A consumer brand wants a robot vacuum and mop to sell under its own name, built under contract. Its buyers live with hard floors and a few rugs, and want crumbs, hair and dried spills gone each day without moving the furniture. The robot must find its way in the dark, sweep into corners, and wet-clean right up to the skirting on at least one side. It must keep wet cloth off rugs, stop at stairs, and notice when it is wedging itself under a cupboard. Owners must be able to clean everything that collects hair without tools. It works on wet floors, among grit and pet hair.

It charges on the brand's existing dock: 20 V, 1 A, with two sprung contacts 84 mm apart that meet the underside 10 mm above the floor.

The maker has moulding halls, a toolroom, electronics and assembly lines. Its suppliers cover castings, machining, stampings, springs, powder metal, rubber, foam, textiles, motors, cells and harnesses.

| Target | Value |
|---|---|
| Yearly volume | 200,000 |
| Body across, without brush | at most 390 mm |
| Height | at most 110 mm |
| Mass, empty | at most 4.5 kg |
| Sweeping width | at least 140 mm |
| Dirt carried | 0.2 kg, at least 0.25 l |
| Water carried | at least 0.18 l |
| Run at full suction | 0.8 h, at 90 W and 14.4 V |
| Travel speed | at least 0.25 m/s |
| Wet cloth raised over rugs | at least 8 mm |
| Safety | IEC 60335-2-2 |
| Price ex works | at most 115 USD |

# The design

**A round body and what it has to carry**

The furniture settles the outline. A body with a square front, drawn at the 390 mm limit, has its corners 276 mm from the centre and sweeps a 552 mm circle when it turns. A round one turns within its own outline and backs out of any gap it entered. I choose a shell of 174 mm radius with a bumper of 176.5 mm. A side brush sweeps toward the corners that a round body misses. It reaches about 205 mm from the body's centre, but a corner's point lies 176.5 × √2 = 250 mm away. The last 45 mm is missed, and longer tufts must be worked out.

Finding the way in the dark rules out a camera alone, so a bought laser scanner sits in a turret. The lid ends at 83.5 mm and the turret at 97 mm. Because the turret is the part that jams under a cupboard, its cap slides back 2 mm against a spring and works a switch.

**Scrubbing, lifting and reaching the skirting**

A dragged wet plate is cheapest, but it rubs only at travelling speed, about 0.3 m/s. Two spinning pads, 130.5 mm across, have a mean friction radius of 46 mm; at 180 rpm they rub at 0.87 m/s. They win.

A spring squeezed by 6.1 mm at 0.4 N/mm presses each pad down; with the weight of disc, spindle and cloth that makes about 3.1 N. At a friction of 0.8 that needs 3.1 × 0.8 × 0.046 = 0.11 N m. A brushed 370 motor gives 5.8 mN m, and 48:1 with gear losses makes that about 0.2 N m.

Lifting could have its own motors, but the price aim speaks against two more motors, drivers and leads. Instead the mop motor lifts in reverse. A wrap spring then holds a drum still, and the drum climbs two helical ramps on the output gear by 10 mm. The ramps are too steep to lock, so the motor holds the pad up with a small current. The raised disc's plate ends at 17 mm, under a recess at 18 mm.

To reach the skirting, the right mop drive swings 47° about its own motor, 60 mm from the pad's centre. The pad's edge then stands 178.5 mm from the centre line, 2 mm outside the bumper. Swinging both would double the parts for a robot that can choose which side faces the wall. A spring takes the mop out, and a small gear motor draws it in through a loose sector that pushes a peg. An obstacle can therefore push the mop in without loading the gears. The water nozzle sits 39 mm from the pad's centre in both positions, so one gutter in the disc serves both.

**Keeping weight where it is needed**

The centre of mass should lie about 16 mm ahead of the wheels, to be confirmed by weighing. With the pads down and 38 N in all, moments about the caster leave about 10.7 N on each wheel, and the floating roller, about 3 N on the floor, takes 1.1 N of that. The wheel spring must stay below this, or it lifts the body and unloads the pads. Stretched by 40 mm at 0.37 N/mm it pulls 14.7 N; with levers of 33 and 55 mm that is 8.8 N at the tyre. The arm's own weight adds up to 1 N, which makes 9.8 N against the 9.6 N that the roller leaves. A softer spring must therefore be fitted, and its rate is to be settled by test.

With pads raised and the tank full the problem reverses. The body gives 38 × 16 = 608 N mm forward, and the water takes back 2 × 151 = 302. The battery is already in front, yet without ballast the robot would tip backward. Five steel plates, about 0.39 kg together, add 467 N mm of that forward moment and leave about 2.5 N at the caster; the roller takes 0.8 N of that and a full bin another 0.5 N. They are stamped, being the cheapest dense thing to make.

**One gear for three kinds of drive**

Wheels, mops and side brush all need slow, strong shafts from cheap motors. Planetary gearboxes would be compact, but I would buy five. Spur stages of module 0.6 can share one acetal cluster of 12 and 48 teeth, used ten times. Only pinions and last gears differ: 51.7:1 for a wheel, 48:1 for a mop, 33.6:1 for the brush.

The wheel loads the teeth most. Its 0.5 N m peak on a 12.6 mm pitch radius is 40 N; over a 4 mm face with a form factor of 0.3 that makes about 55 MPa. Acetal carries this briefly, not all day; the rated 0.15 N m gives under 17 MPa. That rated torque is 4.3 N of push per wheel, 8.6 N in all, against 5 N of drag from the two pads even if they stand still.

The gear cases are moulded in glass-filled PA6, which holds the shaft centres. The wheel's case is also its suspension arm. A boss reaches into the hub, so the tyre's middle falls within the outer bush and the axle hardly bends.

The roller works hardest for longest, so it gets a larger 385 motor at 7.65:1 and about 1,300 rpm. It hangs in a frame that can rise 5 mm over a rug edge.

**Air, dirt and water**

The roller lies ahead of the axle, between the wheel wells. Air goes up through a rubber bellows into the bin, through the filter and a grille to the fan, then over the tank and out at the rear. The grille's slots are 6 mm wide, which keeps a 12 mm test finger from the fan.

The bin steps over the roller to gain volume: 27 × 136 × 33 mm below and about 57 × 152 × 20 mm above, less the lid's finger wells, make about 0.28 l in front of the filter. A flap keeps dirt in when it is carried.

A removable tank would be handier at the tap but needs a valve and a coupling. The price aim favours a welded, built-in tank filled under the top lid. About 46 cm² by 5.1 cm, less the exhaust's saddle, gives 0.21 l.

**Plastics and tools at 200,000 a year**

This volume pays for moulds, and for slides where they save a piece. Covers and bumper are PC-ABS for knocks, the chassis ABS, the bin clear PC because its lid has bending latches, and the tank clear ABS. Outer walls are about 2 to 3 mm, with draft along the pull. Pinions are sintered steel and shafts are cold headed. Foam seals are die-cut. Motors, fan, scanner, pump, bearings and cells are bought.

**Putting it together and keeping it clean**

Drives are built on benches, then lowered into the chassis from above: side brush, wheels, mops, tank, fan, roller frame and bin bay. Ballast, main board, bumper, shell and scanner follow, then battery and bottom covers. Combs hold the bundles beside the bin, with slack at the wheel arms, roller frame and swinging mop. The 4 mm hoses run from the tank to the pump and on to spigots in the deck.

The owner pulls off the side brush and mop discs against magnets, the caster against an O-ring, and the pads from hook tape. Two pinched latches free the roller guard. The battery needs the brush pulled off and four screws.

**Check against the brief**

- Size: met; 353 mm across, 355 mm with the mop out, and 97 mm high.
- Mass: about 3.9 kg by estimate, within 4.5 kg; to be weighed.
- Sweeping width: met, 164 mm of blades.
- Dirt: met, 0.28 l; the bin carries 0.2 kg.
- Water: met, 0.21 l.
- Run time: not shown; 14.4 V × 5.2 Ah / 90 W = 0.83 h needs the full rated charge at 6.3 A. A few per cent of ageing uses up the margin, so cells of higher capacity must be chosen.
- Speed: met, 82 rpm on a 70 mm tyre is 0.30 m/s.
- Pad lift: 10 mm at the disc, but only with the right mop swung in; 8 mm at the cloth isn't shown. How far the wet pile hangs back is to be tested; beyond 2 mm, the ramps must be higher, and so must the recesses, which leave the raised discs only 1 mm.
- Skirting: the pad leads the bumper by 2 mm on the right; the strip left dry along a real wall is to be tested.
- Dock: met for the contacts, which are 12 mm wide and lie 84 mm apart and 10 mm up; not yet for the power. A step-down charger chip would ask for 3.3 V above the pack's 16.8 V to start reliably, slightly more than the dock's 20 V, so the main board has a buck-boost charger, which needs no such headroom. Charging with 1 A at 16.8 V and 90% efficiency takes 18.7 W, and the controller's 5 V × 0.3 A adds 1.5 W, which is more than the dock's 20 W. The charger's input limit must be set below 1 A; it is to be tested.
- Cleaning without tools: met for roller, side brush, caster and mops; missed for the driven wheels, which stay on. They must pull off inboard by hand, about 20 mm each to clear the axle. A shorter roller and a wider body, with the mops moved out to match, must make that room; the brief spares 12 and 18 mm a side for it.
- Stairs and wedging: six cliff sensors, two wheel-drop switches and the turret switch; to be tested. Four cliff sensors in the front half would see no stair behind a backing robot, which could fall on someone. Two more therefore look through the rear cover, 44 mm behind the axle and outside the wheels, where the right mop doesn't cover them when it swings out. The robot backs at 0.15 m/s at most, which leaves it 0.29 s to stop before a wheel reaches the edge.
- Wet floors, grit and hair: not shown; the wheel and brush shafts run in bushes without seals, which must be added and tested.
- IEC 60335-2-2: to be tested.
- Volume: moulded, stamped, sintered and headed parts suit it.
- Price: not costed; the 115 USD must be checked against suppliers' quotes. The shared cluster gear, lifting by reversal, single swinging mop and built-in tank serve it.

The weak spots are mine. The caster carries little with a full tank, so hard starts may lift it; a gentler starting ramp must be worked out. The wheel spring has a narrow window. The roller motor runs near its rating for a whole charge; its heating must be measured, and a larger one fitted if it gets too hot. There is no carpet sensor, so rugs must be marked on the map. An unmarked rug gets wet, so keeping wet cloth off rugs is missed there. Before release a rug sensor must be added that halts the robot until both pads are up; its kind, and a place where it sees a rug ahead of the whole width of the pads, are to be worked out. The model doesn't have this sensor or the change to the wheels yet: the driven wheels stay on, with the roller, body and mop positions unchanged.

design.py (build123d, millimetres) builds the pieces and their assembly, and ends with product, the parts list, where each made piece names the folder of its shop programs. Its other words: bodies: what moves as one, the first standing still; joins: how the copies of a body hold; joints: a tree, each at 0 in the pose drawn; stops: copies that meet at the end of a range; couples: gears, screws, belts and cables; followers: pushed along until they touch; rolls: how it runs on the floor; springs: their two ends; cables: drawn only; order: each copy with the way it comes from, and how far; show: about six seconds of the product at work; along: threaded on before the wire is fixed; bends: pressed aside as the other moves; limbs: a latch, tab or flap that bends as part of its piece; yearly: how many are made in a year; spec: the ratings, loads, sizes and flows of such a product; drives: what moves each axis; tools: tool points with their payload. Part 1 of 4:

FILE: design.py
"""Round robot vacuum with two spinning mops. x forward, y left, z up."""
import math
from functools import cache

from build123d import *


# Moulding and fastening
WALL, THIN, SKIN, DRAFT = 2, 1.6, 2.4, 0.6
PILOT, CLEAR, BOSS = 2.05, 2.9, 5.4  # for 2.6 thread-forming screws
SMALL_PILOT, SMALL_CLEAR = 1.75, 2.4  # for 2.2
BOND, LEAD_IN = 0.08, 0.4  # play of a seat that retaining compound fills; chamfer of seats and journals
LEAN = math.tan(math.radians(DRAFT))
CORNER_R, TIGHT_R, RIB_R = 1, 0.8, 0.5  # inside corners: of walls, where they are thinner or room is short, and at the roots of ribs
SHUT_OFF = 3  # lean of a window's edges, where the mould's halves shut on each other

# Outside
SHELL_R, BUMPER_R, DECK_R, LID_R = 174, 176.5, 171, 167.5
BELLY_Z, RIM_Z, TOP_Z, TURRET_Z = 10, 18, 82, 97
BELLY_R, BELLY_BEND, EMBOSS = 140, 74.5, 0.6
LID_Z = (80.5, 83.5)
SHELL_END, BUMPER_END, BUMPER_TRAVEL = -9, -1, 3
VENT_D, VENT_ROWS, VENT_Z, VENT_RISE, VENT_STEP, VENT_HALF = 1.7, 11, 32.5, 3.3, 1.2, 48
VENT_SLIDES, VENT_LENGTH = (135, 225), 7  # the holes of each half are parallel
WINDOW_Y, WINDOW_Z = 146, (44, 58)  # sensor window in the bumper
STRIP_Z, STRIP_R, STRIP_SCREW_R = 15, 169.5, 172.7
STRIP_SCREWS = (-87, -58, -29, 0, 29, 58, 87)
KEY_X, KEY_Y = (24, 34), (167, 169.7)  # keys that stop the bumper
TIE_AT, TIE_D, TIE_Z = (60, 157.2), 5, 24.5  # a post and a washer tie each end of the bumper to the deck
GRIP_ANGLE, GRIP_R, GRIP_W, GRIP_Z = 112, (139, 148.5, 164.5), 30, 72.5  # finger wells under the lid's edge
SEAM_X = -13
GATE_FLAT_X = -171  # a flat on the rear cover's rim keeps the gate's vestige off the shell
REAR_SCREWS = [(-53, -138), (-53, 138), (-147, 3), (-27, 64)]
FRONT_SCREWS = [(142, -56), (119, 76), (76, -78), (72, 112)]
COVER_SEAT_Z, COVER_BOSS_Z = 13.8, 15.3
CONTACT_X, CONTACT_Y, CONTACT_W, CONTACT_T, CONTACT_TAB_Z, CONTACT_SCREW_X = 131, 42, 12, 0.4, 15, 120
CONTACT_TAB, CONTACT_LIP = 9, 3.5
CLIFFS = [(161, -82.5, -1), (161, 82.5, 1), (157, -31, 1), (157, 31, -1), (161, -104, -1), (161, 104, 1)]  # radius, angle, side of the screw; the last two look through the rear cover
CLIFF_TAB, SENSOR_TAB = 10.5, 1.2

# Chassis
DECK_Z, ROOF_Z, WALL_R, NOSE_X = 22, 78, 165, 161.5
COMB_X, COMB_Y, COMB_Z = -12, 101.2, 58
TOWERS = [(x, s * y) for x, y in ((152, 33), (COMB_X, 93.4)) for s in (-1, 1)] + [(-100, 131), (-90.1, -138)]  # the last stops the mop's swing
TOWER_Z = 70
RIBS, PUMP_RIB = [((-117, 38), (-56, 35)), ((106, 30), (149, 33)), ((106, 52), (140, 62))], ((-97, 132), (-38, 146))
MAGNETS = [(x, s * y) for x, y in ((-70, 52), (128, 44)) for s in (-1, 1)]
MAGNET_Z = (76.4, 78.5)  # in the shell and in the lid
BATTERY_AT, BATTERY_SIZE, BATTERY_Z, WELL_Z = (85, 12), (38, 135, 38), 12.5, 51.5
BATTERY_SOCKET, BATTERY_SOCKET_SIZE, BATTERY_SOCKET_Z = (71.5, 70), (10.5, 14), (44, 53)  # for a JST VH plug of three poles
WEIGHT_X, WEIGHT_SIZE, WEIGHT_Z, WEIGHT_PLATES, WEIGHT_SCREW_Y = 126, (35, 100, 3), 32, 5, 40
LEDGE_Z = DECK_Z + 0.2  # the bumper slides on the deck
BOARD_Z, BOARD_T, PLUG_Z = 59, 1.6, 63
BOARD_OUTLINE = [(76, -63), (145, -63), (145, 62), (118, 102), (76, 102)]
BOARD_SCREWS = [(84, -50), (84, 72), (124, -56), (130, 68), (121, 0)]
PLUGS = {  # mouths of the sockets at the board's edge: x, y and the way they face
    "roller": (76, -58, 180), "right mop": (76, -41, 180), "swing": (76, -31, 180), "turret": (76, -19, 180), "scanner": (76, -8, 180), "bin": (76, 4, 180), "level": (76, 13.5, 180),
    "pump": (76, 23, 180), "left mop": (76, 31, 180), "fan": (76, 43.5, 180), "battery": (76, 59, 180), "left wheel": (76, 90, 180),
    "right wheel": (94, -63, 270), "right drop": (106, -63, 270), "right side cliff": (114, -63, 270), "brush": (145, -57, 0), "right front cliff": (145, -48, 0),
    "right contact": (145, -39.5, 0), "right bump": (145, -22, 0), "wall": (145, -13, 0), "dock": (145, 3, 0), "left contact": (145, 20, 0), "left bump": (145, 46, 0), "left front cliff": (145, 55, 0),
    "speaker": (134.2, 78, 34), "left side cliff": (128.5, 86.4, 34), "left drop": (122.8, 94.9, 34)}
KEYS, KEY_D, KEY_STEM_Z = [(133, -11), (133, 11)], 11, 65.9
LIDAR_X, LIDAR_SCREW, LIDAR_SEAT_Z, TURRET_WINDOW = 72, 32, 72, (84, 93)
TURRET_TRAVEL, TURRET_SLIDER, TURRET_SWITCH, TURRET_FINGER_X = 2, (5.2, 2.3), (68, -54), 75.9  # a slider's diameter and length
TURRET_POCKET, TURRET_SPRING_AT = (58, 80, -61.5, -38), (-43.7, 75)  # the spring's y and z
SPEAKER_AT = (96, 112)
LEAF_T, LEAF_Z, LEAF_H, LEAF_KNEE, LEAF_WING, LEAF_ANGLE, LEAF_SCREW_Y, LEAF_BEND_R = 0.3, 37, 8, 18, 28.6, 12.3, 12, 2
BUMP_SENSOR, BUMP_SENSOR_Z, BUMP_PEG, BUMP_BEAM, BUMP_TRIP = (144, 53), 27, 5.8, 11.5, 1.2  # its screw; peg and beam from there; the vane's way to the beam
SENSORS, SENSOR_R, SENSOR_Z = (0, -52), 148, 45  # dock receiver and wall sensor

# Gearing
MODULE, SHIFT, BACKLASH = 0.6, 0.35, 0.12
BIG, SMALL, OUTPUT_TEETH, LIFT_TEETH, ROLLER_BIG, ROLLER_TEETH, SECTOR_TEETH = 48, 12, 42, 60, 54, 34, 76
WHEEL_PINION, PINION, PINION_W = 13, 20, 3.8
PLATE, CASE_H, ROLLER_CASE_H, CASE_DRAFT = 1.8, 16, 12.6, 1
LOW_GEAR, HIGH_GEAR, OUTPUT_Z, PIN_Z, LONG_PIN_Z = 2.1, 5.5, (2.4, 6.4), (0.8, 14.8), -1.2
PIN_SEAT, PIN_FLOAT = 2.02, 0.2  # in a lid; the second pin's seat is a slot, longer by this each way
MOTOR_D, MOTOR_L, MOTOR_BOSS, MOTOR_SHAFT, MOTOR_FLAT, MOTOR_SCREW = 24.4, 30.8, (6.4, 1.5), 6, 0.6, 8.5  # a 370 motor
ROLLER_MOTOR_D, ROLLER_MOTOR_L, ROLLER_MOTOR_BOSS, ROLLER_SHAFT_D, ROLLER_FLAT, ROLLER_MOTOR_SCREW = 27.7, 37.8, (10, 2), 2.3, 0.85, 8  # a 385 motor
SUNK, ROLLER_SUNK = 7.9, 4  # depth of a motor's face in its case
ROLLER_SEAT, ROLLER_SHAFT = 2, 6.5  # the plate under the 385, whose screws may enter it by 3; the length of its shaft
AXLE_BOSS, AXLE_END, AXLE_HEX, AXLE_SHOULDER, SHAFT_R = 13, 20.3, 8, 3.6, 2.97
KNURL_R = 2.6  # a shaft's knurled end is stepped down, so that it passes through its bearings

# Wheels
WHEEL_X, WHEEL_R, TYRE_W, HUB_R, BLOCKS, BLOCK_H = 5, 35, 20.5, 29, 18, 3
ARM_Y, ARM_ANGLE, PIVOT, DROP = 130.5, 25, (60, 29), 27.4
OPENING_X, OPENING_Y = (-34, 48), (107.5, 135, 147.2)
SPRING_STUD, SWITCH_STUD, SPRING_Y, SPRING_FIN = (48, 62), (42, 41), 155.5, (-30, 64)
HOUSING_X, HOUSING_Y, HOUSING_Z = (-34, 68), (107.5, 149.6), 73  # inside sizes
HOUSING_SCREWS = [(-40.5, 125), (-12, 156.5), (74.5, 140)]
HOUSING_T, PIN_FOOT_Y, DROP_SWITCH = 2.2, HOUSING_Y[1] - 24.4, (34, 155.8)
CASTER_X, CASTER_TRAIL, CASTER_R, CASTER_W, CASTER_WELL, CASTER_AXLE = 135, 7, 12, 18, 23.6, 23

# Roller
ROLLER_X, ROLLER_R, ROLLER_HALF, CORE_R, BLADES, TWIST, BLADE_PHASE = 37, 19, 84, 12.2, 3, 60, 255
SEAT_R, SEAT_W, SEAT_FLANK, CORE_BORE = 11.3, 3.2, 32, 18.6
CHAMBER_R, FRAME_Z, FRAME_Y, FLOAT, FLOAT_PIVOT = 20, 13, (-87.5, 91), 5.3, (92, 27)
SINK = 0.8  # degrees that the frame can sink, so that the blades bear on the floor
FRAME_ARMS = [(-63, -1), (87, 1)]  # inner face and outward side of each arm
KEEPER_Z, KEEPER_HOLES = 28.6, (-20, 8)
THROAT_X, THROAT_Y, THROAT_Z, FOLD_Z = (5, 21), 24, 39.5, 44.3
ROLLER_DRIVE_ANGLE, ROLLER_FEET = 77, [(17, 36), (59.5, 21)]
GUARD_X, GUARD_Y, GUARD_Z, GUARD_R, MOUTH_X, MOUTH_Y, WIRE_Y = (0, 61.4), 103.6, 3, 6, (24, 51), 86, 27
LATCH_Y, HOOK_Y, GUARD_STUDS, GUARD_DIMPLE = 46, 42, (-75, -21, 21, 75), (4, 61)
LATCH_X, LATCH_PLAY = (3.1, 9), 0.1  # a latch's post bears on the front of its slot, which keeps the front hooks on their catches
HOOK_W = 4  # a front hook's barb, narrower than the window that it is moulded through

# Side brush
BRUSH_AT, BRUSH_ANGLE, BRUSH_Z = (82, -120), 45, 25
BRUSH_ARMS, BRUSH_PHASE, BRUSH_ROOT, BRUSH_NECK = (0, 80), -51, (10, 7.5), (29, 4.5)
BRUSH_FEET = [(6, 21), (27, 22), (67, 13.5)]

# Mops
MOP_X, MOP_Y, PAD_R, PAD_HOLE_R, PAD_H, LOOP_PITCH, PAD_SECTORS = -102, 65.5, 65.25, 18, 5, 3.3, 10
MOP_ANGLE, MOP_TOP, SWING, LIFT, LIFT_TURN = {1: 32.75, -1: 19}, 41, 47, 10, 120  # left and right
MOP_SINK, GUTTER_R, GUTTER_SLOTS, TAPE_T = 1.5, 39.2, 12, 0.5  # a pad follows a dip; the gutter lies under the nozzle with the mop in or out
MOP_SCREWS, MOP_FEET = [(15, 17.3), (15, -17.3), (52, -15.5)], [(33, 22), (33, -22)]
SWING_MOTOR_ANGLE, SWING_MOTOR_Z, BRACKET_POSTS, BRACKET_Z, SWING_GRIP = -93, 32.3, [(-56, -129), (-26, -89.5)], 52, 1.5
SLEEVE_D, SLEEVE_Z, SECTOR_SPAN, PEG_R, PEG_D = 28, 58, (-58.5, 11.5), 19, 4  # upper journal; the sector's edges from the pinion, and the peg that it pushes
SWING_STUD_R, SWING_PIN, SWING_SPRING_Z = 22, (-66, -149), 44.2
CLUTCH_WIRE, CLUTCH_TURNS, CLUTCH_PITCH, CLUTCH_R, CLUTCH_Z, CLUTCH_TANG, CLUTCH_BEND_R = 0.7, 5, 0.75, 12.1, 52.5, 2, 1.4
NOZZLE_X, NOZZLE_Y, DRUM_WEB_Z, SPINDLE_HEX = -131, 91.8, 54.5, 7

# Air and water
BIN_X, BIN_Y, BIN_STEP, BIN_Z, BIN_CORNER = (-52, 25.5), 78, (-5, 55), (22, 77.6), (30, 26)
OUTLET_Y, OUTLET_Z, GRILLE_BARS, GRILLE_BAR = 22, (29, 44), 5, 1.6
BIN_WAIST, CATCH_X, CATCH_W, CATCH_T, CATCH_HOOK, CATCH_TAB_Z = 70, -11.5, 13, 1.85, 0.8, 47  # the lid's latches hook under the bin's shoulders
BAY_Z, BAY_GAP, BAY_T, BAY_SCREWS = 51.5, 2.3, 1.5, [(-18, -85.2), (-18, 85.2)]
FLAP_Z, FLAP_T, FLAP_ROOT, FLAP_OPEN, BIN_MAGNET = 60, 0.8, 19.6, 80, (12, 62)
FILTER_X, FILTER_SIZE = -43, (9, 94, 51.6)
FAN_X, FAN_R, FAN_Z, DUCT_R, DUCT_Z, FAN_POSTS = -90, 31, 50, 24, 46, [(-84, -38), (-84, 38)]
GROMMET_BORE, GROMMET_HOLE, GROMMET_D, GROMMET_PANEL, GROMMET_FLANGE = 5, 8, 12, 1.5, 1.8
EXHAUST_X, EXHAUST_Y, EXHAUST_Z, EXHAUST_GAP, FIN_X = -131, (8, 30), (59, 75), 3, -143.5
TANK_R, TANK_FRONT, TANK_Z, TANK_POSTS = 167, [(-125, 52), (-133.7, 78)], (22, 50, 77), [(-119.5, -38), (-119.5, 38)]
FILLER_AT, FILLER_WINDOW_AT, FILLER_WINDOW, BREATHER_AT = (-143, -15), (-143, -24), (24, 42), (-143, 50)
TANK_OUTLET, LEVEL_AT = (-139, 26.5), (15, 32)  # x and z; y and z
PUMP_AT, PUMP_PITCH, PUMP_Z, SPIGOT = (-85, 120), 17, 27, 3.4  # for 2.5 x 4 silicone hose

UP = Rot(180, 0, 0)  # a screw that is driven upward


# Outlines and features

def polar(r, angle, about=(0, 0)):
    return about[0] + r * math.cos(math.radians(angle)), about[1] + r * math.sin(math.radians(angle))


def disc(d, *places):
    with BuildSketch() as outline:
        with Locations(*(places or [(0, 0)])):
            Circle(d / 2)
    return outline.sketch


def polygon(points, r=0):
    twice_area = sum(a[0] * b[1] - a[1] * b[0] for a, b in zip(points, points[1:] + points[:1]))
    with BuildSketch() as outline:
        Polygon(*(points if twice_area > 0 else points[::-1]), align=None)
        if r:
            fillet(outline.vertices(), r)
    return outline.sketch


def rect(x0, x1, y0, y1, r=0):
    return polygon([(x0, y0), (x1, y0), (x1, y1), (x0, y1)], r)


def square(at, w, h, r=0):
    return rect(at[0] - w / 2, at[0] + w / 2, at[1] - h / 2, at[1] + h / 2, r)


def hexagon(across_flats):
    return polygon([polar(across_flats / math.sqrt(3), 60 * k) for k in range(6)])


def wedge(a0, a1, r=400, about=(0, 0)):
    return polygon([about, *(polar(r, a0 + (a1 - a0) * k / 4, about) for k in range(5))])


def both(outline):
    """An outline and its image on the other side of the robot."""
    return outline + outline.mirror(Plane.XZ)


def hull(*circles):
    """Tangent lines and arcs round circles (x, y, r)."""
    outer = [max(circles, key=lambda c: c[0] * math.cos(math.radians(a + 0.1)) + c[1] * math.sin(math.radians(a + 0.1)) + c[2]) for a in range(360)]
    ring = [c for c, before in zip(outer, outer[-1:] + outer) if c != before]
    normals = [math.degrees(math.atan2(b[1] - a[1], b[0] - a[0]) - math.acos((a[2] - b[2]) / math.dist(a[:2], b[:2]))) for a, b in zip(ring, ring[1:] + ring[:1])]
    with BuildSketch() as outline:
        with BuildLine():
            for a, b, enter, leave in zip(ring, ring[1:] + ring[:1], normals[-1:] + normals, normals):
                ThreePointArc(*(polar(a[2], enter + (leave - enter) % 360 * k, a) for k in (0, 0.5, 1)))
                Line(polar(a[2], leave, a), polar(b[2], leave, b))
        make_face()
    return outline.sketch


def teeth(count, shift):
    """An involute gear's outline, with a tooth on +x."""
    pitch_r, pressure = MODULE * count / 2, math.radians(20)
    base, root, tip = pitch_r * math.cos(pressure), pitch_r + MODULE * (shift - 1.25), pitch_r + MODULE * (shift + 1)
    involute = lambda a: math.tan(a) - a
    thick = MODULE * (math.pi / 2 + 2 * shift * math.tan(pressure)) - BACKLASH / 2
    half = lambda r: math.degrees(thick / 2 / pitch_r + involute(pressure) - involute(math.acos(min(base / r, 1))))
    flank = [(r, half(r)) for r in (root, (root + tip) / 2, tip)]
    edges = []
    for a in (360 * k / count for k in range(count)):
        rise, fall = [polar(r, a - h) for r, h in flank], [polar(r, a + h) for r, h in flank[::-1]]
        edges += [Edge.make_three_point_arc(*rise), Edge.make_line(rise[2], fall[0]), Edge.make_three_point_arc(*fall), Edge.make_line(fall[2], polar(root, a + 360 / count - flank[0][1]))]
    return Sketch([Face(Wire(edges))])


def prism(outline, z0, z1, draft=DRAFT):
    """Solids from z0 to z1 whose sides lean in as they leave z0. Low ones need no draft."""
    solids = []
    for face in outline.faces():
        solid = Solid.extrude(Pos(0, 0, z0) * face, (0, 0, z1 - z0))
        if draft and abs(z1 - z0) > 2.9:
            sides = [f for f in solid.faces() if abs(f.normal_at().Z) < 0.01]
            solid = solid.draft(sides, Plane((0, 0, z0), z_dir=(0, 0, z1 - z0)), draft)
        solids.append(solid)
    return Part(solids)


def pad(outline, z0, z1, draft=DRAFT):
    add(prism(outline, z0, z1, draft))


def cut(outline, z0, z1, draft=DRAFT):
    add(prism(outline, z0, z1, draft), mode=Mode.SUBTRACT)


def edges_at(shape, *levels):
    return shape.edges().filter_by(lambda edge: any(all(abs((edge @ t).Z - z) < 0.001 for t in (0, 0.5, 1)) for z in levels))


def creases(solid):
    """The edges where two faces meet at an angle, each with the faces' normals."""
    for edge in solid.edges():
        normals = [face.normal_at(edge @ 0.5) for face in solid.faces() if edge in face.edges()]
        if len(normals) == 2 and normals[0].get_angle(normals[1]) > 10:
            yield edge, normals


def inside_corners(solid):
    return [edge for edge, (a, b) in creases(solid) if edge.length > 2 * WALL and solid.is_inside(edge @ 0.5 + (a - b) * 0.05)]


def coved(room, mouth, r=CORNER_R):
    """A room with all its corners rounded, but those at the level of its mouth."""
    rim = edges_at(room, mouth)
    return room.fillet(r, [edge for edge, _ in creases(room) if edge not in rim])


def rounded(body, r, *levels):
    """A body with its edges at those levels rounded."""
    return Part([solid.fillet(r, edges_at(solid, *levels)) for solid in body.solids()])


def hollow(outline, z0, z1, r=CORNER_R, draft=DRAFT):
    """A hollow with a round corner at its floor, z1."""
    add(rounded(prism(outline, z0, z1, draft), r, z1), mode=Mode.SUBTRACT)


def rooted(body, z, way=1, r=CORNER_R):
    """What stands of a body above (1) or below (-1) a plate's face at z, with its root rounded into that face."""
    plate = prism(square((0, 0), 800, 800), z, z - 2 * way)
    joined = [(plate + solid).solid() for solid in body.solids()]
    return Part([(solid.fillet(r, edges_at(solid, z).filter_by(lambda edge: (edge @ 0).length < 400)) - plate).solid() for solid in joined])


def holes(d, places, z0, z1):
    cut(disc(d, *places), z0, z1, 0)


def spun(profile, at=(0, 0)):
    """A profile of (r, z) points, or a sketch of it, revolved about an upright axis."""
    section = polygon(profile) if isinstance(profile, list) else profile
    return Pos(*at) * Solid.revolve(Plane.XZ * section.face(), 360, Axis.Z)


def lead_in(d, places, z, inward, size=LEAD_IN):
    """Chamfers the mouth of a bore that runs from z upward (1) or downward (-1)."""
    deep = z + inward * (size + 0.2)
    add([spun([(0, z), (d / 2 + size, z), (d / 2 - 0.2, deep), (0, deep)], at) for at in places], mode=Mode.SUBTRACT)


def journal(d, z0, z1, at=(0, 0), size=LEAD_IN):
    """A spigot without draft, chamfered at z1."""
    edge = z1 - math.copysign(size, z1 - z0)
    add(spun([(0, z0), (d / 2, z0), (d / 2, edge), (d / 2 - size, z1), (0, z1)], at))


def across(outline, y0, y1):
    """An (x, z) outline drawn out along y."""
    return Part([Solid.extrude(Pos(0, y0, 0) * (Plane.XZ * face), (0, y1 - y0, 0)) for face in outline.faces()])


def along(outline, x0, x1):
    """A (y, z) outline drawn out along x."""
    return Part([Solid.extrude(Pos(x0, 0, 0) * (Plane.YZ * face), (x1 - x0, 0, 0)) for face in outline.faces()])


def lofted(*sections):
    """A ruled solid through (z, outline) sections."""
    return Solid.make_loft([Pos(0, 0, z) * outline.face().outer_wire() for z, outline in sections], ruled=True)


def screw_towers(places, z0, z1, pilot=PILOT):
    """Posts, cored from below, with a pilot hole in the top."""
    add(rooted(prism(disc(8, *places), z0 - 1, z1), z0, r=TIGHT_R))
    cut(disc(4.4, *places), z0 - WALL, z1 - 8)
    holes(pilot, places, z1 - 9, z1)


# Places of the drives

def centres(first, second):
    return MODULE * (first + second) / 2


def train(output, pinion, clusters=2, big=BIG):
    """Distances from the output to each cluster gear and to the motor."""
    pins = [centres(output, SMALL) + k * centres(big, SMALL) for k in range(clusters)]
    return [*pins, pins[-1] + centres(big, pinion)]


def upright(origin, angle, side):
    """A gear case on edge: its x rises at angle, its z points to the robot's side."""
    x, z = polar(1, angle)
    return Location(Plane(origin, x_dir=(x, 0, z), z_dir=(0, side, 0)))


def within(place, x, y, z):
    return tuple((place.inverse() * Pos(x, y, z)).position)[:2]


def point(place, x=0, y=0, z=0):
    return tuple(round(v, 3) for v in (place * Pos(x, y, z)).position)


WHEEL_TRAIN, BRUSH_TRAIN = train(OUTPUT_TEETH, WHEEL_PINION), train(OUTPUT_TEETH, PINION)
MOP_TRAIN, ROLLER_TRAIN = train(LIFT_TEETH, PINION), train(ROLLER_TEETH, PINION, 1, ROLLER_BIG)
ARM = {s: upright((WHEEL_X, s * ARM_Y, WHEEL_R), ARM_ANGLE, s) for s in (1, -1)}
MOP = {s: Pos(MOP_X, s * MOP_Y, MOP_TOP) * Rot(0, 0, s * MOP_ANGLE[s]) * UP for s in (1, -1)}
BRUSH = Pos(*BRUSH_AT, BRUSH_Z) * Rot(0, 0, BRUSH_ANGLE)
ROLLER_DRIVE = upright((ROLLER_X, FRAME_Y[0], ROLLER_R), ROLLER_DRIVE_ANGLE, -1)
SWING_AT = tuple(point(MOP[-1], MOP_TRAIN[-1])[:2])
SWING_MOTOR_AT = polar(centres(SECTOR_TEETH, PINION), SWING_MOTOR_ANGLE, SWING_AT)
SWING_HOME = 180 - MOP_ANGLE[-1]  # the way from the pivot to the mop
SWING_MOTOR = Pos(*SWING_MOTOR_AT, SWING_MOTOR_Z) * Rot(0, 0, SWING_HOME + SWING) * UP
SWING_SHAFT = Pos(*SWING_MOTOR_AT, SWING_MOTOR_Z) * Rot(0, 0, SWING_MOTOR_ANGLE + 90) * UP
SWING_STUD, HOME_STOP = polar(SWING_STUD_R, SWING_HOME, SWING_AT), polar(23.45, SWING_HOME - 80, (MOP_X, -MOP_Y))
PILLAR_X = sum(WHEEL_TRAIN[:2]) / 2
ARM_SCREWS = {s: [(PILLAR_X, 16), (PILLAR_X, -16), (51.5, s * 19.5)] for s in (1, -1)}
BRUSH_SCREWS, ROLLER_SCREWS = [(PILLAR_X, 16), (PILLAR_X, -16)], [(27.5, 16), (27.5, -16)]
CLIFF_PLACES = [Pos(*polar(r, a)) * Rot(0, 0, a + 90 * s) for r, a, s in CLIFFS]
LIDAR_SCREWS = [(LIDAR_X + i * LIDAR_SCREW, j * LIDAR_SCREW) for i in (-1, 1) for j in (-1, 1)]
KEEPERS = [(FLOAT_PIVOT[0], y + s * 6.2) for y, s in FRAME_ARMS]
KEEPER_SCREWS = [(x + dx, y) for x, y in KEEPERS for dx in KEEPER_HOLES]
HOUSING_BOSSES = [(x, s * y) for s in (1, -1) for x, y in HOUSING_SCREWS]
PUMP_SCREWS = [(PUMP_AT[0] + k * PUMP_PITCH, PUMP_AT[1]) for k in (-1, 1)]
WEIGHT_SCREWS = [(WEIGHT_X, s * WEIGHT_SCREW_Y) for s in (1, -1)]
NOZZLES = [(NOZZLE_X, s * NOZZLE_Y) for s in (1, -1)]
MOP_AXES = [(MOP_X, s * MOP_Y) for s in (1, -1)]
TIES, BUMP_SCREWS = ([(x, s * y) for s in (1, -1)] for x, y in (TIE_AT, BUMP_SENSOR))
GROMMET_Z = (DUCT_Z + WALL, DUCT_Z + WALL + GROMMET_PANEL + 2 * GROMMET_FLANGE)


# Skin

def vent_holes(slide):
    """Where the holes of one half of the vent start, in staggered rows."""
    way, side = Vector(*polar(1, slide)), math.copysign(1, slide - 180)
    mouths = [Vector(*polar(SHELL_R - 1.3, 180 + side * (k + 1 + row % 2 / 2) * VENT_STEP), VENT_Z + row * VENT_RISE)
              for row in range(VENT_ROWS) for k in range(round(VENT_HALF / VENT_STEP) - row % 2)]
    return [Plane(mouth - way * VENT_LENGTH / 2, z_dir=way) for mouth in mouths]


def bin_outline(grow):
    (x0, x1), (cx, cy), y = BIN_X, BIN_CORNER, BIN_Y + grow
    slope = math.atan2(cy, cx)
    half = [(x1 + grow, y), (x0 + cx - grow * math.tan(slope / 2), y), (x0 - grow, BIN_Y - cy + grow * math.tan(math.pi / 4 - slope / 2))]
    return polygon(half + [(u, -v) for u, v in half[::-1]], 4 + grow)


def grips(r0, r1, grow=0):
    return both(Rot(0, 0, GRIP_ANGLE) * rect(r0 - grow, r1 + grow, -GRIP_W / 2 - grow, GRIP_W / 2 + grow, 4 + grow))


def filler_window(grow):
    return square((0, 0), FILLER_WINDOW[0] + 2 * grow, FILLER_WINDOW[1] + 2 * grow, 10 + grow)


def turret_pocket(grow):
    x0, x1, y0, y1 = TURRET_POCKET
    return rect(x0 - grow, x1 + grow, y0 - grow, y1, 1 + grow)


@cache
def plain_shell():
    top_r, inner_r, seat = SHELL_R - (TOP_Z - RIM_Z) * LEAN, SHELL_R - SKIN, LID_Z[0]
    with BuildPart() as shell:
        add(spun([(0, ROOF_Z), (inner_r - (ROOF_Z - RIM_Z) * LEAN, ROOF_Z), (inner_r, RIM_Z), (SHELL_R, RIM_Z), (top_r, TOP_Z - 0.6), (top_r - 0.6, TOP_Z),
                  (LID_R + 0.4, TOP_Z), (LID_R + 0.4, seat), (0, seat)]))
        fillet(edges_at(shell, ROOF_Z), CORNER_R)
        front = rect(SHELL_END, 200, -200, 200)
        cut(front, RIM_Z, ROOF_Z, 0)
        cut(front - disc(2 * DECK_R - 1), TOP_Z, ROOF_Z)
        # Well for the scanner, with a pocket for the turret's switch and spring
        add(rooted(prism(square((LIDAR_X, 0), 85.2, 85.2, 8.6) + turret_pocket(THIN), ROOF_Z, LIDAR_SEAT_Z - WALL), ROOF_Z, -1, TIGHT_R))
        hollow(square((LIDAR_X, 0), 82, 82, 7) + turret_pocket(0), seat, LIDAR_SEAT_Z, TIGHT_R)
        pad(disc(1.9, *[(TURRET_SWITCH[0], TURRET_SWITCH[1] + k * SWITCH_PITCH / 2) for k in (-1, 1)]), LIDAR_SEAT_Z, LIDAR_SEAT_Z + 2.8)
        cut(square((TURRET_SWITCH[0] - 6, TURRET_SWITCH[1]), 6, 12, 1), LIDAR_SEAT_Z - WALL, LIDAR_SEAT_Z)
        pad(disc(BOSS, *LIDAR_SCREWS), LIDAR_SEAT_Z - WALL, LIDAR_SEAT_Z - 7)
        holes(PILOT, LIDAR_SCREWS, LIDAR_SEAT_Z - 7, LIDAR_SEAT_Z)
        holes(67, [(LIDAR_X, 0)], LIDAR_SEAT_Z - WALL, LIDAR_SEAT_Z)
        # Openings for bin, filler and keys
        cut(bin_outline(2) + Pos(*FILLER_WINDOW_AT) * filler_window(0) + disc(KEY_D + 0.6, *KEYS), ROOF_Z, seat)
        add(rooted(prism(grips(*GRIP_R[::2], THIN), ROOF_Z, GRIP_Z - WALL), ROOF_Z, -1, TIGHT_R))
        hollow(grips(*GRIP_R[::2]), seat, GRIP_Z, TIGHT_R)
        pad(disc(2.4, *keypad_pegs()), ROOF_Z, ROOF_Z - 2.5)
        pad(disc(6, *TOWERS), ROOF_Z, TOWER_Z)
        holes(PILOT, TOWERS, TOWER_Z, ROOF_Z)
        pad(disc(12, *MAGNETS), ROOF_Z, MAGNET_Z[0] - THIN)
        cut(disc(9.2, *MAGNETS), seat, MAGNET_Z[0] + 2)
        holes(6.1, MAGNETS, MAGNET_Z[0], MAGNET_Z[0] + 2)
    return shell.part


def make_upper_shell():
    with BuildPart() as shell:
        add(plain_shell())
        add([Solid.make_cylinder(VENT_D / 2, VENT_LENGTH, start) for slide in VENT_SLIDES for start in vent_holes(slide)], mode=Mode.SUBTRACT, clean=False)
    return shell.part


def make_top_lid():
    under, top = LID_Z
    with BuildPart() as lid:
        add(spun([(0, under), (LID_R, under), (LID_R, TOP_Z), (LID_R - 4, top), (0, top)]))
        pad(disc(8.6, *MAGNETS), under, MAGNET_Z[1])
        holes(6.1, MAGNETS, MAGNET_Z[1], under)
        pad(both(square((THROAT_X[0], 2 * THROAT_Y), 1.6, 12)), under, BIN_Z[1] + WALL + 0.05)  # these hold the bin on its seals
        cut(disc(79.6, (LIDAR_X - TURRET_TRAVEL / 2, 0)) + disc(KEY_D + 0.8, *KEYS) + grips(GRIP_R[1], LID_R + 10), ROOF_Z, top, -DRAFT)
    return lid.part


def turret_core():
    """The room under the cap's roof, which is moulded through its ring. Across the window it tapers from the ring's bore to the roof's rim."""
    sill, lintel = TURRET_WINDOW
    return spun([(0, LIDAR_SEAT_Z), (36.5, LIDAR_SEAT_Z), (36.5, sill), (36.1, lintel), (0, lintel)])


def make_turret_cap():
    """It slides back on its slotted ears when it is hit, and its finger works a switch."""
    foot, (sill, lintel), (d, _), finger = LIDAR_SEAT_Z + WALL, TURRET_WINDOW, TURRET_SLIDER, TURRET_FINGER_X - LIDAR_X
    ears, spring_y, roof = [(x - LIDAR_X, y) for x, y in LIDAR_SCREWS], TURRET_SPRING_AT[0], TURRET_Z - WALL / 2
    strut = across(polygon([(36.6, sill - 4), (38, sill - 4), (38, sill + 1), (36.35, lintel), (36, lintel + 1), (33.3, roof), (34.2, sill - 1)]), -3, 3)
    blank, inside = rect(30, 45, -2.2, 2.2), turret_core() + prism(disc(70), lintel, roof, 0).solid()
    with BuildPart() as cap:
        add(spun([(36.7, foot), (38.4, foot), (38.2, sill), (36.5, sill)]))
        add(spun([(0, TURRET_Z - WALL), (33.6, TURRET_Z - WALL), (34.2, lintel), (36.1, lintel), (36, TURRET_Z - 1.2), (34.8, TURRET_Z), (0, TURRET_Z)]))
        for x, y in ears:
            with Locations(Rot(0, 0, math.degrees(math.atan2(y, x)))):
                add([(strut & prism(blank, sill - 4, roof, 0.8)) - inside, strut & prism(blank, roof, sill - 4, 0.8) & inside])
            pad(hull((x, y, 4.7), (x + TURRET_TRAVEL, y, 4.7), (0.78 * x, 0.78 * y, 6)) - disc(75), foot, foot + WALL)
            cut(hull((x - 0.1, y, d / 2 + 0.15), (x + TURRET_TRAVEL + 0.1, y, d / 2 + 0.15)) & rect(x - d / 2 - 0.05, x + TURRET_TRAVEL + d / 2 + 0.05, -50, 50), foot, foot + WALL)
        pad(rect(finger, finger + 2.2, TURRET_SWITCH[1] + 3.5, -37), foot, foot + 5)
        pad(rect(finger, finger + 2.2, spring_y - 2.5, spring_y + 2.5), foot, foot - 1.5)
        pad(rect(finger - 12, finger + 1, spring_y - 1, spring_y + 1), foot, foot + WALL)  # carries the spring
    return cap.part


def make_turret_slider():
    """Its screw clamps the scanner through it, and leaves the cap free."""
    d, length = TURRET_SLIDER
    with BuildPart() as slider:
        pad(disc(9), length, length + 1)
        journal(d, length, 0, size=0.2)
        holes(CLEAR, [(0, 0)], 0, length + 1)
    return slider.part


def keypad_pegs():
    return [(KEYS[0][0] + k * 7, 0) for k in (-1, 1)]


def make_keypad():
    with BuildPart() as keypad:
        pad(square((KEYS[0][0], 0), 20, 40, 5), ROOF_Z - 1, ROOF_Z)
        pad(disc(KEY_D, *KEYS), ROOF_Z, LID_Z[1])
        pad(disc(5, *KEYS), ROOF_Z - 1, KEY_STEM_Z)
        holes(2.5, keypad_pegs(), ROOF_Z - 1, ROOF_Z)
    return keypad.part


def belly(inset):
    """All that lies above the underside, or above a surface inset from it."""
    bend = BELLY_BEND - inset
    with BuildSketch() as section:
        with BuildLine():
            curve = CenterArc((BELLY_R, BELLY_Z + BELLY_BEND), bend, -90, 33)
            Polyline(curve @ 1, ((curve @ 1).X, 30), (0, 30), (0, BELLY_Z + inset), curve @ 0)
        make_face()
    with BuildSketch() as recess:  # the mops rise into these
        with BuildLine():
            blend, ceiling = CenterArc((77, BELLY_Z + 7.8), 8 - inset, -90, -55), RIM_Z + min(inset, WALL)
            top = ((blend @ 1).X - (ceiling - (blend @ 1).Y) / math.tan(math.radians(55)), ceiling)
            Polyline(blend @ 1, top, (0, top[1]), (0, 5), (77, 5), blend @ 0)
        make_face()
        fillet(recess.vertices().sort_by_distance(top)[0], CORNER_R + inset)
    return spun(section.sketch) - [spun(recess.sketch, at) for at in MOP_AXES]


def wheel_openings():
    (x0, x1), (y0, y1, y2) = OPENING_X, OPENING_Y
    return both(polygon([(x0, y0), (x1, y0), (x1, y2), (SEAM_X, y2), (SEAM_X, y1), (x0, y1)], 0.8))


def mop_slots():
    a, b = (polar(MOP_TRAIN[-1], SWING_HOME + k * SWING, SWING_AT) for k in (0, 1))
    band = (disc(2 * MOP_TRAIN[-1] + 14, SWING_AT) - disc(2 * MOP_TRAIN[-1] - 14, SWING_AT)) & wedge(SWING_HOME, SWING_HOME + SWING, about=SWING_AT)
    return band + disc(14, a, b, MOP_AXES[0])


def rear_share(gap):
    return rect(-200, SEAM_X + gap, -200, 200) + rect(-200, 20 + gap, -120, 120)


def cover_plate(outline, screws):
    """The dished plate that both bottom covers are cut from, with its screw wells."""
    outside = belly(0)
    openings = wheel_openings() + rect(GUARD_X[0] - 1.6, GUARD_X[1] + 1, -GUARD_Y - 0.8, GUARD_Y + 0.8, GUARD_R + 0.8)
    (x0, x1), (y0, y1, _) = OPENING_X, OPENING_Y
    lining = both(rect(x0 - 1.5, x1 + 1.5, y0 - 1.5, y1 - 6) + rect(x0 - 1.5, x0 + 0.9, y0, y1 - 1))
    plan = prism(outline - openings, 5, 25, 0)
    add((outside - belly(SKIN)) & plan)
    add(rooted(prism((lining & outline) - openings, BELLY_Z + 1, DECK_Z - WALL - 0.1), BELLY_Z + SKIN, r=RIB_R) & plan)  # walls of the wheel wells
    add(prism(disc(12, *screws), BELLY_Z - 1, COVER_BOSS_Z) & belly(1.4))
    cut(disc(9, *screws), BELLY_Z - 1, COVER_SEAT_Z)
    holes(CLEAR, screws, COVER_SEAT_Z, COVER_BOSS_Z)
    for place in CLIFF_PLACES:
        cut(place * square((0, 0), 12.2, 8.6, 2.8), 5, RIM_Z + 1, 0)


def emboss(outline):
    """Shallow recesses that follow the underside."""
    add(prism(outline, 5, RIM_Z, 0) - belly(EMBOSS), mode=Mode.SUBTRACT)


def make_rear_cover():
    with BuildPart() as cover:
        cover_plate(disc(2 * DECK_R + 1) & rear_share(-0.15) & rect(GATE_FLAT_X, 200, -200, 200), REAR_SCREWS)
        cut(mop_slots() + disc(4.4, *NOZZLES), RIM_Z, RIM_Z + WALL)
        cut(both(rect(-5.8, 0, 82.4, 88.1)), FRAME_Z, FRAME_Z - (FLOAT_PIVOT[0] + 5) * math.radians(SINK))  # the roller frame comes to rest in these
        emboss(rect(-24, -19, -20, 57, 2) + rect(-8, -4, 41, 62, 1.8) + disc(8, (-159, 16)))
    return cover.part


def speaker_holes():
    return [SPEAKER_AT, *(polar(7.5, 60 * k, SPEAKER_AT) for k in range(6))]


def make_front_cover():
    contacts = [(CONTACT_X, s * CONTACT_Y) for s in (1, -1)]
    with BuildPart() as cover:
        cover_plate(disc(336, (-2, 0)) - rear_share(0.15), FRONT_SCREWS)
        cut(disc(2 * CASTER_WELL + 0.8, (CASTER_X, 0)) + disc(27, BRUSH_AT), 5, RIM_Z + 1, 0)
        for at in contacts:
            cut(square(at, 21, 21, 3), BELLY_Z - 1, BELLY_Z + 0.6)
            cut(square(at, CONTACT_W + 0.8, CONTACT_W + 0.8, 0.5), BELLY_Z - 1, BELLY_Z + 4, 0)
        holes(2.5, speaker_holes(), BELLY_Z, RIM_Z)
        emboss(rect(87, 107, -90, -81, 1) + rect(73.5, 77.5, -107, -84.5, 1.8) + rect(114.5, 118.5, -93, -70, 1) + rect(77, 81, -72, -61, 1) + both(rect(120, 146, 27, 29.5, 1))
               + disc(6, (90, 52), (79, -57)) + disc(2, (119, 64), (123, 61), (109, 77)))
        pad(rect(72, 73.4, -45, 70) + rect(97, 98.4, -45, 70), BELLY_Z + 1, BATTERY_Z)  # the battery lies on these
        add(prism(both(rect(-6, 62, 151, 152.4)), DECK_Z - WALL - 0.1, BELLY_Z, -DRAFT) & belly(1))  # ribs beside the wheels
    return cover.part


def make_bumper():
    ledge, inner = LEDGE_Z, BUMPER_R - 2.5
    bosses, run = [polar(STRIP_SCREW_R, a) for a in STRIP_SCREWS], (TOP_Z - ledge) * math.tan(math.radians(0.52))
    with BuildPart() as bumper:
        add(spun([(inner + 0.3, RIM_Z), (BUMPER_R - 0.1, RIM_Z), (BUMPER_R, ledge), (BUMPER_R - run, TOP_Z - 0.5), (BUMPER_R - run - 0.5, TOP_Z), (inner + run, TOP_Z),
                  (inner, ledge + WALL), (168.5, ledge + WALL), (168.5, ledge), (inner + 0.2, ledge)]))
        for z, r in ((ledge + WALL, CORNER_R), (ledge, RIB_R)):  # the deck's edge comes close under the ledge
            fillet(edges_at(bumper, z).sort_by(SortBy.RADIUS)[1], r)
        cut(rect(-200, BUMPER_END + 0.6, -200, 200), TOP_Z, RIM_Z)
        pad(disc(4.8, *bosses), ledge, RIM_Z)
        pad(disc(4.8, *bosses), ledge, ledge + 2.8)
        holes(SMALL_PILOT, bosses, RIM_Z, ledge + 2.8)
        pad(both(rect(BUMP_SENSOR[0] + BUMP_BEAM + BUMP_TRIP, 166.4, BUMP_SENSOR[1] - 0.8, BUMP_SENSOR[1] + 0.8)), ledge, BUMP_SENSOR_Z + 6)  # these break the sensors' beams
        x, y = TIE_AT  # slotted tabs round the deck's posts
        pad(both(hull((x, y, 4.8), (x + BUMPER_TRAVEL, y, 4.8), (x - 5, y + 6, 1), (x + 13, y - 2, 1))), ledge, ledge + WALL)
        cut(both(hull((x, y, TIE_D / 2 + 0.25), (x + BUMPER_TRAVEL, y, TIE_D / 2 + 0.25))), ledge, ledge + WALL)
        add(along(window_outline(0), 60, 180), mode=Mode.SUBTRACT)
    return bumper.part


def window_outline(grow):
    return rect(-WINDOW_Y - grow, WINDOW_Y + grow, WINDOW_Z[0] - grow, WINDOW_Z[1] + grow, 3 + grow)


def bumper_wall(inset, z0=30, z1=70):
    """All that lies within a cone, inset from the bumper's inner face."""
    r = lambda z: BUMPER_R - 2.5 - inset + (z - DECK_Z - 2.2) * math.tan(math.radians(0.538))
    return spun([(0, z0), (r(z0), z0), (r(z1), z1), (0, z1)])


def make_bumper_window():
    (z0, z1), r = WINDOW_Z, lambda z: BUMPER_R - 2.5 + (z - LEDGE_Z - WALL) * math.tan(math.radians(0.538))
    section = [(-1.1, z0 - 2), (-0.02, z0 - 1.9), (-0.02, z0 + 0.11), (1.8, z0 + 0.3), (1.8, z1 - 0.3), (-0.02, z1 - 0.11), (-0.02, z1 + 1.9), (-1.1, z1 + 2)]
    with BuildPart() as window:
        add(spun([(r(z) + out, z) for out, z in section]))
        add(along(window_outline(-0.1), 60, 180) + (along(window_outline(2.1), 60, 180) & bumper_wall(0.02)), mode=Mode.INTERSECT)
    return window.part


def make_bumper_strip():
    screws = [polar(STRIP_SCREW_R, a) for a in STRIP_SCREWS]
    with BuildPart() as strip:
        add(spun([(STRIP_R, STRIP_Z), (BUMPER_R - 1, STRIP_Z), (BUMPER_R - 0.3, STRIP_Z + 0.8), (BUMPER_R - 0.3, RIM_Z), (STRIP_R + 0.05, RIM_Z)]))
        cut(rect(-200, BUMPER_END, -200, 200) + both(rect(KEY_X[0], KEY_X[1] + BUMPER_TRAVEL, 160, KEY_Y[1] + 0.4)), STRIP_Z, RIM_Z, 0)
        holes(4.5, screws, STRIP_Z, STRIP_Z + 1.8)
        holes(SMALL_CLEAR, screws, STRIP_Z, RIM_Z)
    return strip.part


def make_bumper_spring():
    knee = (LEAF_T + LEAF_BEND_R, LEAF_KNEE)
    bend = [[polar(r, 180 - LEAF_ANGLE * k, knee) for k in (0, 0.5, 1)] for r in (LEAF_BEND_R, LEAF_BEND_R + LEAF_T)]
    tips = [polar(LEAF_WING, 90 - LEAF_ANGLE, arc[2]) for arc in bend]
    with BuildPart() as leaf:
        with BuildSketch():
            with BuildLine():
                for arc in bend:
                    ThreePointArc(*arc)
                Polyline(bend[0][2], *tips, bend[1][2])
                Polyline(bend[0][0], (LEAF_T, 0), (0, 0), bend[1][0])
            make_face()
            mirror(about=Plane.XZ)
        extrude(amount=LEAF_H / 2, both=True)
        add(along(disc(CLEAR, (LEAF_SCREW_Y, 0), (-LEAF_SCREW_Y, 0)), -1, 1), mode=Mode.SUBTRACT)
    return leaf.part


def make_contact():
    """Pad, two risers and a screw tab. The pad's face lies on z = 0."""
    t, half, high = CONTACT_T, CONTACT_W / 2, CONTACT_TAB_Z - BELLY_Z
    with BuildPart() as contact:
        with BuildSketch(Plane.XZ) as section:
            Polygon((-half - CONTACT_TAB, high), (-half, high), (-half, 0), (half, 0), (half, CONTACT_LIP), (half - t, CONTACT_LIP), (half - t, t), (t - half, t), (t - half, high + t), (-half - CONTACT_TAB, high + t), align=None)
            for corners, r in (([(-half, 0), (half, 0), (t - half, high + t)], 2 * t), ([(t - half, t), (half - t, t), (-half, high)], t)):
                fillet([v for v in section.vertices() if any(math.dist((v.X, v.Y), c) < 0.01 for c in corners)], r)
        extrude(amount=half, both=True)
        holes(CLEAR, [(CONTACT_SCREW_X - CONTACT_X, 0)], high, high + t)
    return contact.part


# Chassis

def duct_outline(grow):
    return disc(2 * (DUCT_R + grow), (FAN_X, 0)) + rect(FAN_X, BIN_X[0] - 2.4, -DUCT_R - grow, DUCT_R + grow)


def bay_outline(grow):
    """The lower part of the bin's bay, which ends at the roller."""
    return bin_outline(grow) & rect(-200, BIN_STEP[0] + grow - 2, -100, 100)


def pivot_hole(side, reach):
    """The pin slides in, and the wheel housing traps it. A wire pushes it out through the small end."""
    return across(disc(4.1, PIVOT), side * PIN_FOOT_Y, side * reach) + across(disc(2, PIVOT), side * (PIN_FOOT_Y - 2), side * PIN_FOOT_Y)

def make_chassis():
    under, root = DECK_Z - WALL, DECK_Z - 1
    bay = rect(-2.5, GUARD_X[1] + 1.6, -GUARD_Y - 0.9, GUARD_Y + 0.9, 2)
    wheel_well = polygon([(HOUSING_X[0], HOUSING_Y[0]), (48, HOUSING_Y[0]), (48, ARM_Y - 0.4), (62, ARM_Y - 0.4), (62, ARM_Y + CASE_H + 0.4), (53, ARM_Y + CASE_H + 0.4), (53, HOUSING_Y[1]), (HOUSING_X[0], HOUSING_Y[1])])
    battery = lambda grow: square(BATTERY_AT, BATTERY_SIZE[0] + 1.4 + 2 * grow, BATTERY_SIZE[1] + 2 + 2 * grow, 1.5 + grow)
    caster, contacts = (CASTER_X, 0), [(CONTACT_SCREW_X, s * CONTACT_Y) for s in (1, -1)]
    cliff_screws = [point(place, CLIFF_TAB)[:2] for place in CLIFF_PLACES]
    low_feet = [point(BRUSH, *at)[:2] for at in BRUSH_FEET] + [point(MOP[1], *at)[:2] for at in MOP_FEET]
    openings = both(wheel_well + rect(-7, 0, 82.5, 88.1)) + bay
    cliff_ways = Sketch([Rot(0, 0, a) * square((159.5, 0), 5.4, 6.6, 0.8).face() for _, a, _ in CLIFFS[:4]])  # the rear sensors' leads stay under the deck
    deck = prism(disc(2 * DECK_R) - openings - cliff_ways - tank_outline(0), 0, TOP_Z, 0)  # where a root has room

    def stand(outline, z, r=CORNER_R, draft=DRAFT):
        """Walls, ribs or towers that run from the deck up or down to z, with round roots."""
        add(rooted(prism(outline, root, z, draft), *((DECK_Z, 1) if z > root else (under, -1)), r) & deck)

    with BuildPart() as chassis:
        pad(disc(2 * DECK_R), under, DECK_Z)
        # Guides of the bumper
        pad((disc(2 * DECK_R - 0.8) - disc(2 * DECK_R - 4.4)) & rect(0, 200, -200, 200), root, RIM_Z + 0.2)
        pad(both(rect(*KEY_X, *KEY_Y)), DECK_Z, STRIP_Z + 0.5)
        for x, y in (polar(STRIP_SCREW_R, a) for a in STRIP_SCREWS):
            play = 3.7 if x > TIE_AT[0] else 2.9  # the bumper skews when one side is hit
            cut(hull((x + 10, y, play), (x - BUMPER_TRAVEL, y, play)), RIM_Z, DECK_Z, 0)
        pad(disc(TIE_D, *TIES), DECK_Z, TIE_Z)
        holes(SMALL_PILOT, TIES, RIM_Z, TIE_Z)
        # Front wall, with gaps for the wheel springs, switches and sensors
        wall = (disc(2 * WALL_R) & rect(-14, NOSE_X, -200, 200)) - (disc(2 * WALL_R - 4.6) & rect(-20, NOSE_X - 2.3, -200, 200))
        lengths = (wall - both(wedge(61.5, 81) + rect(130, 170, 45, 68))).faces()
        stand(Sketch([face.fillet_2d(TIGHT_R, face.vertices()) for face in lengths]), ROOF_Z - 0.2, TIGHT_R, 0.52)
        stand((disc(2 * DECK_R - 2) - disc(2 * DECK_R - 6.6)) & (wedge(94.5, 127) + wedge(-123, -94.5)), ROOF_Z - 0.2, TIGHT_R, 0.52)
        pad(both(rect(FIN_X - 1.1, FIN_X + 1.1, TANK_FRONT[1][1] + 0.2, 100)) & disc(2 * DECK_R - 0.4), root, ROOF_Z - 0.2, 0.52)  # these shut the exhaust's room behind the tank
        for a in SENSORS:
            cut(Rot(0, 0, a) * rect(150, 170, -12, 12), ROOF_Z, SENSOR_Z - 1)
        # Wells of battery and caster
        for z in (WELL_Z + WALL, BATTERY_Z):
            stand(battery(WALL), z, TIGHT_R)
        for z in (32, 15.8):
            stand(disc(2 * (CASTER_WELL + WALL) - 0.4, caster), z)
        hollow(battery(0.1), BATTERY_Z, WELL_Z)
        hollow(disc(2 * CASTER_WELL, caster), 15.8, 30)
        pad(disc(8, caster), 30, 41)
        pad(disc(8, caster), 30, 28.8)
        holes(4.2, [caster], 28, 41)
        lead_in(4.2, [caster], 28.8, 1, 0.5)
        cut(square(BATTERY_SOCKET, BATTERY_SOCKET_SIZE[0] + 1.2, BATTERY_SOCKET_SIZE[1] + 4, 1), WELL_Z - CORNER_R, WELL_Z + WALL)  # the battery's socket and its lead pass here
        # Leaf spring seat and the dock receiver's post
        add(prism(both(rect(152, NOSE_X - 1, LEAF_SCREW_Y - 3, LEAF_SCREW_Y + 3)), root, LEAF_Z + 4) - prism(disc(2 * CASTER_WELL + 1, caster), root, 31, 0))
        cut(rect(NOSE_X - 0.3, 170, -19, 19), LEAF_Z - 4.2, LEAF_Z + 7, 0)
        add(along(disc(PILOT, (LEAF_SCREW_Y, LEAF_Z), (-LEAF_SCREW_Y, LEAF_Z)), 154, 170), mode=Mode.SUBTRACT)
        pad(disc(BOSS, (SENSOR_R, 0)), 31, SENSOR_Z)
        cut(disc(PILOT, (SENSOR_R, 0)), SENSOR_Z, 30)
        # Wheel wells, with the lugs of the pivot pins
        stand(both(rect(-30, 62, GUARD_Y + 0.9, HOUSING_Y[0] - 1.7)), BELLY_Z + SKIN + 0.1, RIB_R)
        pad(both(rect(PIVOT[0] - 5.5, PIVOT[0] + 5.5, PIN_FOOT_Y - 1.5, ARM_Y - 0.2) + rect(PIVOT[0] - 5.5, PIVOT[0] + 5.5, ARM_Y + CASE_H + 0.2, HOUSING_Y[1] - 0.3)), root, PIVOT[1] + 5)
        add([pivot_hole(s, HOUSING_Y[1]) for s in (1, -1)], mode=Mode.SUBTRACT)
        cut(openings, under, DECK_Z)
        pad(both(square(DROP_SWITCH, 15.4, 7.8) - square(DROP_SWITCH, 13, 5.95)), DECK_Z, DECK_Z + 2.8)
        cut(both(square(DROP_SWITCH, 11.6, 3) + square((DROP_SWITCH[0] + 14, DROP_SWITCH[1]), 8, 4, 1)), under, DECK_Z)
        # Bearings of the roller frame
        for (y, s), (x, middle) in zip(FRAME_ARMS, KEEPERS):
            cut(rect(60, x + 5, y - s * 0.6, y + s * 3.4) + rect(x - 5, x + 5, y - s * 3.5, y), under, DECK_Z)
            pad(square((x, middle + s * 0.4), 7, 6.2) + rect(x + KEEPER_HOLES[0], x + KEEPER_HOLES[1], middle - 0.9, middle + 0.9) + disc(BOSS, *[(x + dx, middle) for dx in KEEPER_HOLES]), root, KEEPER_Z)
            cut(square((x, middle - s), 3.2, 6.3), KEEPER_Z, FLOAT_PIVOT[1] - 1.5)
        # Bin bay and suction duct
        port = BIN_X[0] - 4.4
        stand(bay_outline(4.4) - bay_outline(2.4), BAY_Z)
        stand((duct_outline(WALL) - duct_outline(0)) & rect(-200, port + 1, -50, 50), DUCT_Z)
        cut(rect(port - 2, BIN_X[0], -DUCT_R - WALL - 0.2, DUCT_R + WALL + 0.2), BAY_Z, DUCT_Z)
        cut(rect(port - 2, BIN_X[0], -OUTLET_Y, OUTLET_Y), DUCT_Z, OUTLET_Z[0])
        pitch = (2 * OUTLET_Y + GRILLE_BAR) / (GRILLE_BARS + 1)  # a grille keeps fingers from the fan
        for k in range(GRILLE_BARS):
            pad(square((port - 0.6, (k - (GRILLE_BARS - 1) / 2) * pitch), 4.4, GRILLE_BAR), root, DUCT_Z)
        # Mop drives, brush drive, pump and speaker
        cut(mop_slots() + disc(15, BRUSH_AT), under, DECK_Z)
        pivots = [point(MOP[s], MOP_TRAIN[-1])[:2] for s in (1, -1)]
        for at in pivots:
            journal(12.2, DECK_Z, DECK_Z + 2.8, at)
        holes(8.6, pivots, DECK_Z, DECK_Z + 2.8)
        pad(disc(BOSS, HOME_STOP), root, BRUSH_Z + PLATE)
        cut(disc(2.4, HOME_STOP), BRUSH_Z + PLATE, DECK_Z)
        pad(disc(7.4, SWING_PIN), root, MOP_TOP)  # the swing spring hooks on above this shoulder
        cut(disc(3.8, SWING_PIN), under, MOP_TOP - WALL)
        pad(disc(4, SWING_PIN), MOP_TOP, BRACKET_Z)
        pad(disc(BOSS, *low_feet), DECK_Z, BRUSH_Z)
        holes(SMALL_PILOT, low_feet, under, BRUSH_Z)
        pad(disc(BOSS, *cliff_screws), DECK_Z, BRUSH_Z + 0.8)
        pad(disc(BOSS, *PUMP_SCREWS), root, PUMP_Z)
        pad(disc(SPIGOT, *NOZZLES), DECK_Z, DECK_Z + 7)
        pad(disc(3.4, *NOZZLES), under, RIM_Z + 0.2)
        pad(disc(30.8, SPEAKER_AT) - disc(28.2, SPEAKER_AT), DECK_Z, DECK_Z + 2.8)
        pad(disc(29, SPEAKER_AT) - disc(24, SPEAKER_AT), DECK_Z, DECK_Z + 1)
        holes(4, speaker_holes(), under, DECK_Z)
        holes(1.4, NOZZLES, RIM_Z, DECK_Z + 7)
        # Pedestals of the bumper's sensors
        pad(disc(BOSS, *BUMP_SCREWS) + both(square((BUMP_SENSOR[0] + 4.5, BUMP_SENSOR[1]), 5.4, 2.4)), root, BUMP_SENSOR_Z)
        pad(disc(1.9, *[(x + BUMP_PEG, y) for x, y in BUMP_SCREWS]), BUMP_SENSOR_Z, BUMP_SENSOR_Z + 2)
        # Ribs, and the combs that hold the harness
        for a, b in RIBS:
            stand(both(hull((*a, 0.7), (*b, 0.7))), DECK_Z + 5, RIB_R)
        stand(hull(*[(*at, 0.7) for at in PUMP_RIB]), DECK_Z + 5, RIB_R)
        stand(square((-11, 0), 1.4, 2 * ROLLER_HALF) + square((-19, 0), 1.4, 2 * ROLLER_HALF), BELLY_Z + SKIN + 0.1, RIB_R)
        pad(both(rect(COMB_X - 1.1, COMB_X + 1.1, TOWERS[3][1], GUARD_Y + 1)), root, COMB_Z + 9)  # the inner bundle lies between tower and bay
        cut(both(square((COMB_X, COMB_Y), 4, 3.2)), COMB_Z + 9, COMB_Z)
        # Bosses and towers
        pad(disc(BOSS, *REAR_SCREWS, *FRONT_SCREWS), root, COVER_BOSS_Z)
        pad(disc(BOSS, *HOUSING_BOSSES), root, 15.9)
        pad(disc(BOSS, *contacts), root, CONTACT_TAB_Z + CONTACT_T)
        pad(both(disc(3.4, (CONTACT_X, CONTACT_Y))), root, BELLY_Z + CONTACT_T)
        pad(disc(BOSS, *BOARD_SCREWS[:2]), WELL_Z + 1, BOARD_Z)
        holes(SMALL_PILOT, BOARD_SCREWS[:2], WELL_Z + 1.4, BOARD_Z)
        holes(PILOT, REAR_SCREWS + FRONT_SCREWS + HOUSING_BOSSES + KEEPER_SCREWS + PUMP_SCREWS + BUMP_SCREWS + contacts + cliff_screws, 15, KEEPER_Z)
        pad(disc(7.6, *WEIGHT_SCREWS), root, WEIGHT_Z)
        cut(disc(2.8, *WEIGHT_SCREWS), WEIGHT_Z, DECK_Z)
        for a, b in ((BAY_SCREWS[0], TOWERS[2]), (BAY_SCREWS[1], TOWERS[3]), (BAY_SCREWS[0], BRACKET_POSTS[1])):  # webs between close posts
            pad(hull((*a, 1.6), (*b, 1.6)), root, BAY_Z - 0.5)
        screw_towers(BRACKET_POSTS, DECK_Z, BRACKET_Z)
        screw_towers(BOARD_SCREWS[2:4], DECK_Z, BOARD_Z, SMALL_PILOT)
        screw_towers(BOARD_SCREWS[4:], WEIGHT_Z, BOARD_Z, SMALL_PILOT)
        screw_towers(FAN_POSTS, DECK_Z, DUCT_Z)
        screw_towers(BAY_SCREWS, DECK_Z, BAY_Z)
        screw_towers(TANK_POSTS, DECK_Z, TANK_Z[1] - WALL)
        stand(disc(10.8, *TOWERS), TOWER_Z, TIGHT_R)
        cut(disc(7.2, *TOWERS), under, TOWER_Z - WALL)
        holes(CLEAR, TOWERS, TOWER_Z - WALL, TOWER_Z)
        # Ways for the plugs of cliff sensors (JST GH, three poles) and contacts (JST PH, two poles)
        cut(cliff_ways, under, DECK_Z)
        holes(8, [(CONTACT_SCREW_X - 8, s * CONTACT_Y) for s in (1, -1)], under, DECK_Z)
    return chassis.part


def make_main_board():
    with BuildPart() as board:
        pad(polygon(BOARD_OUTLINE), 0, BOARD_T)
        holes(2.9, BOARD_SCREWS, 0, BOARD_T)
    return board.part
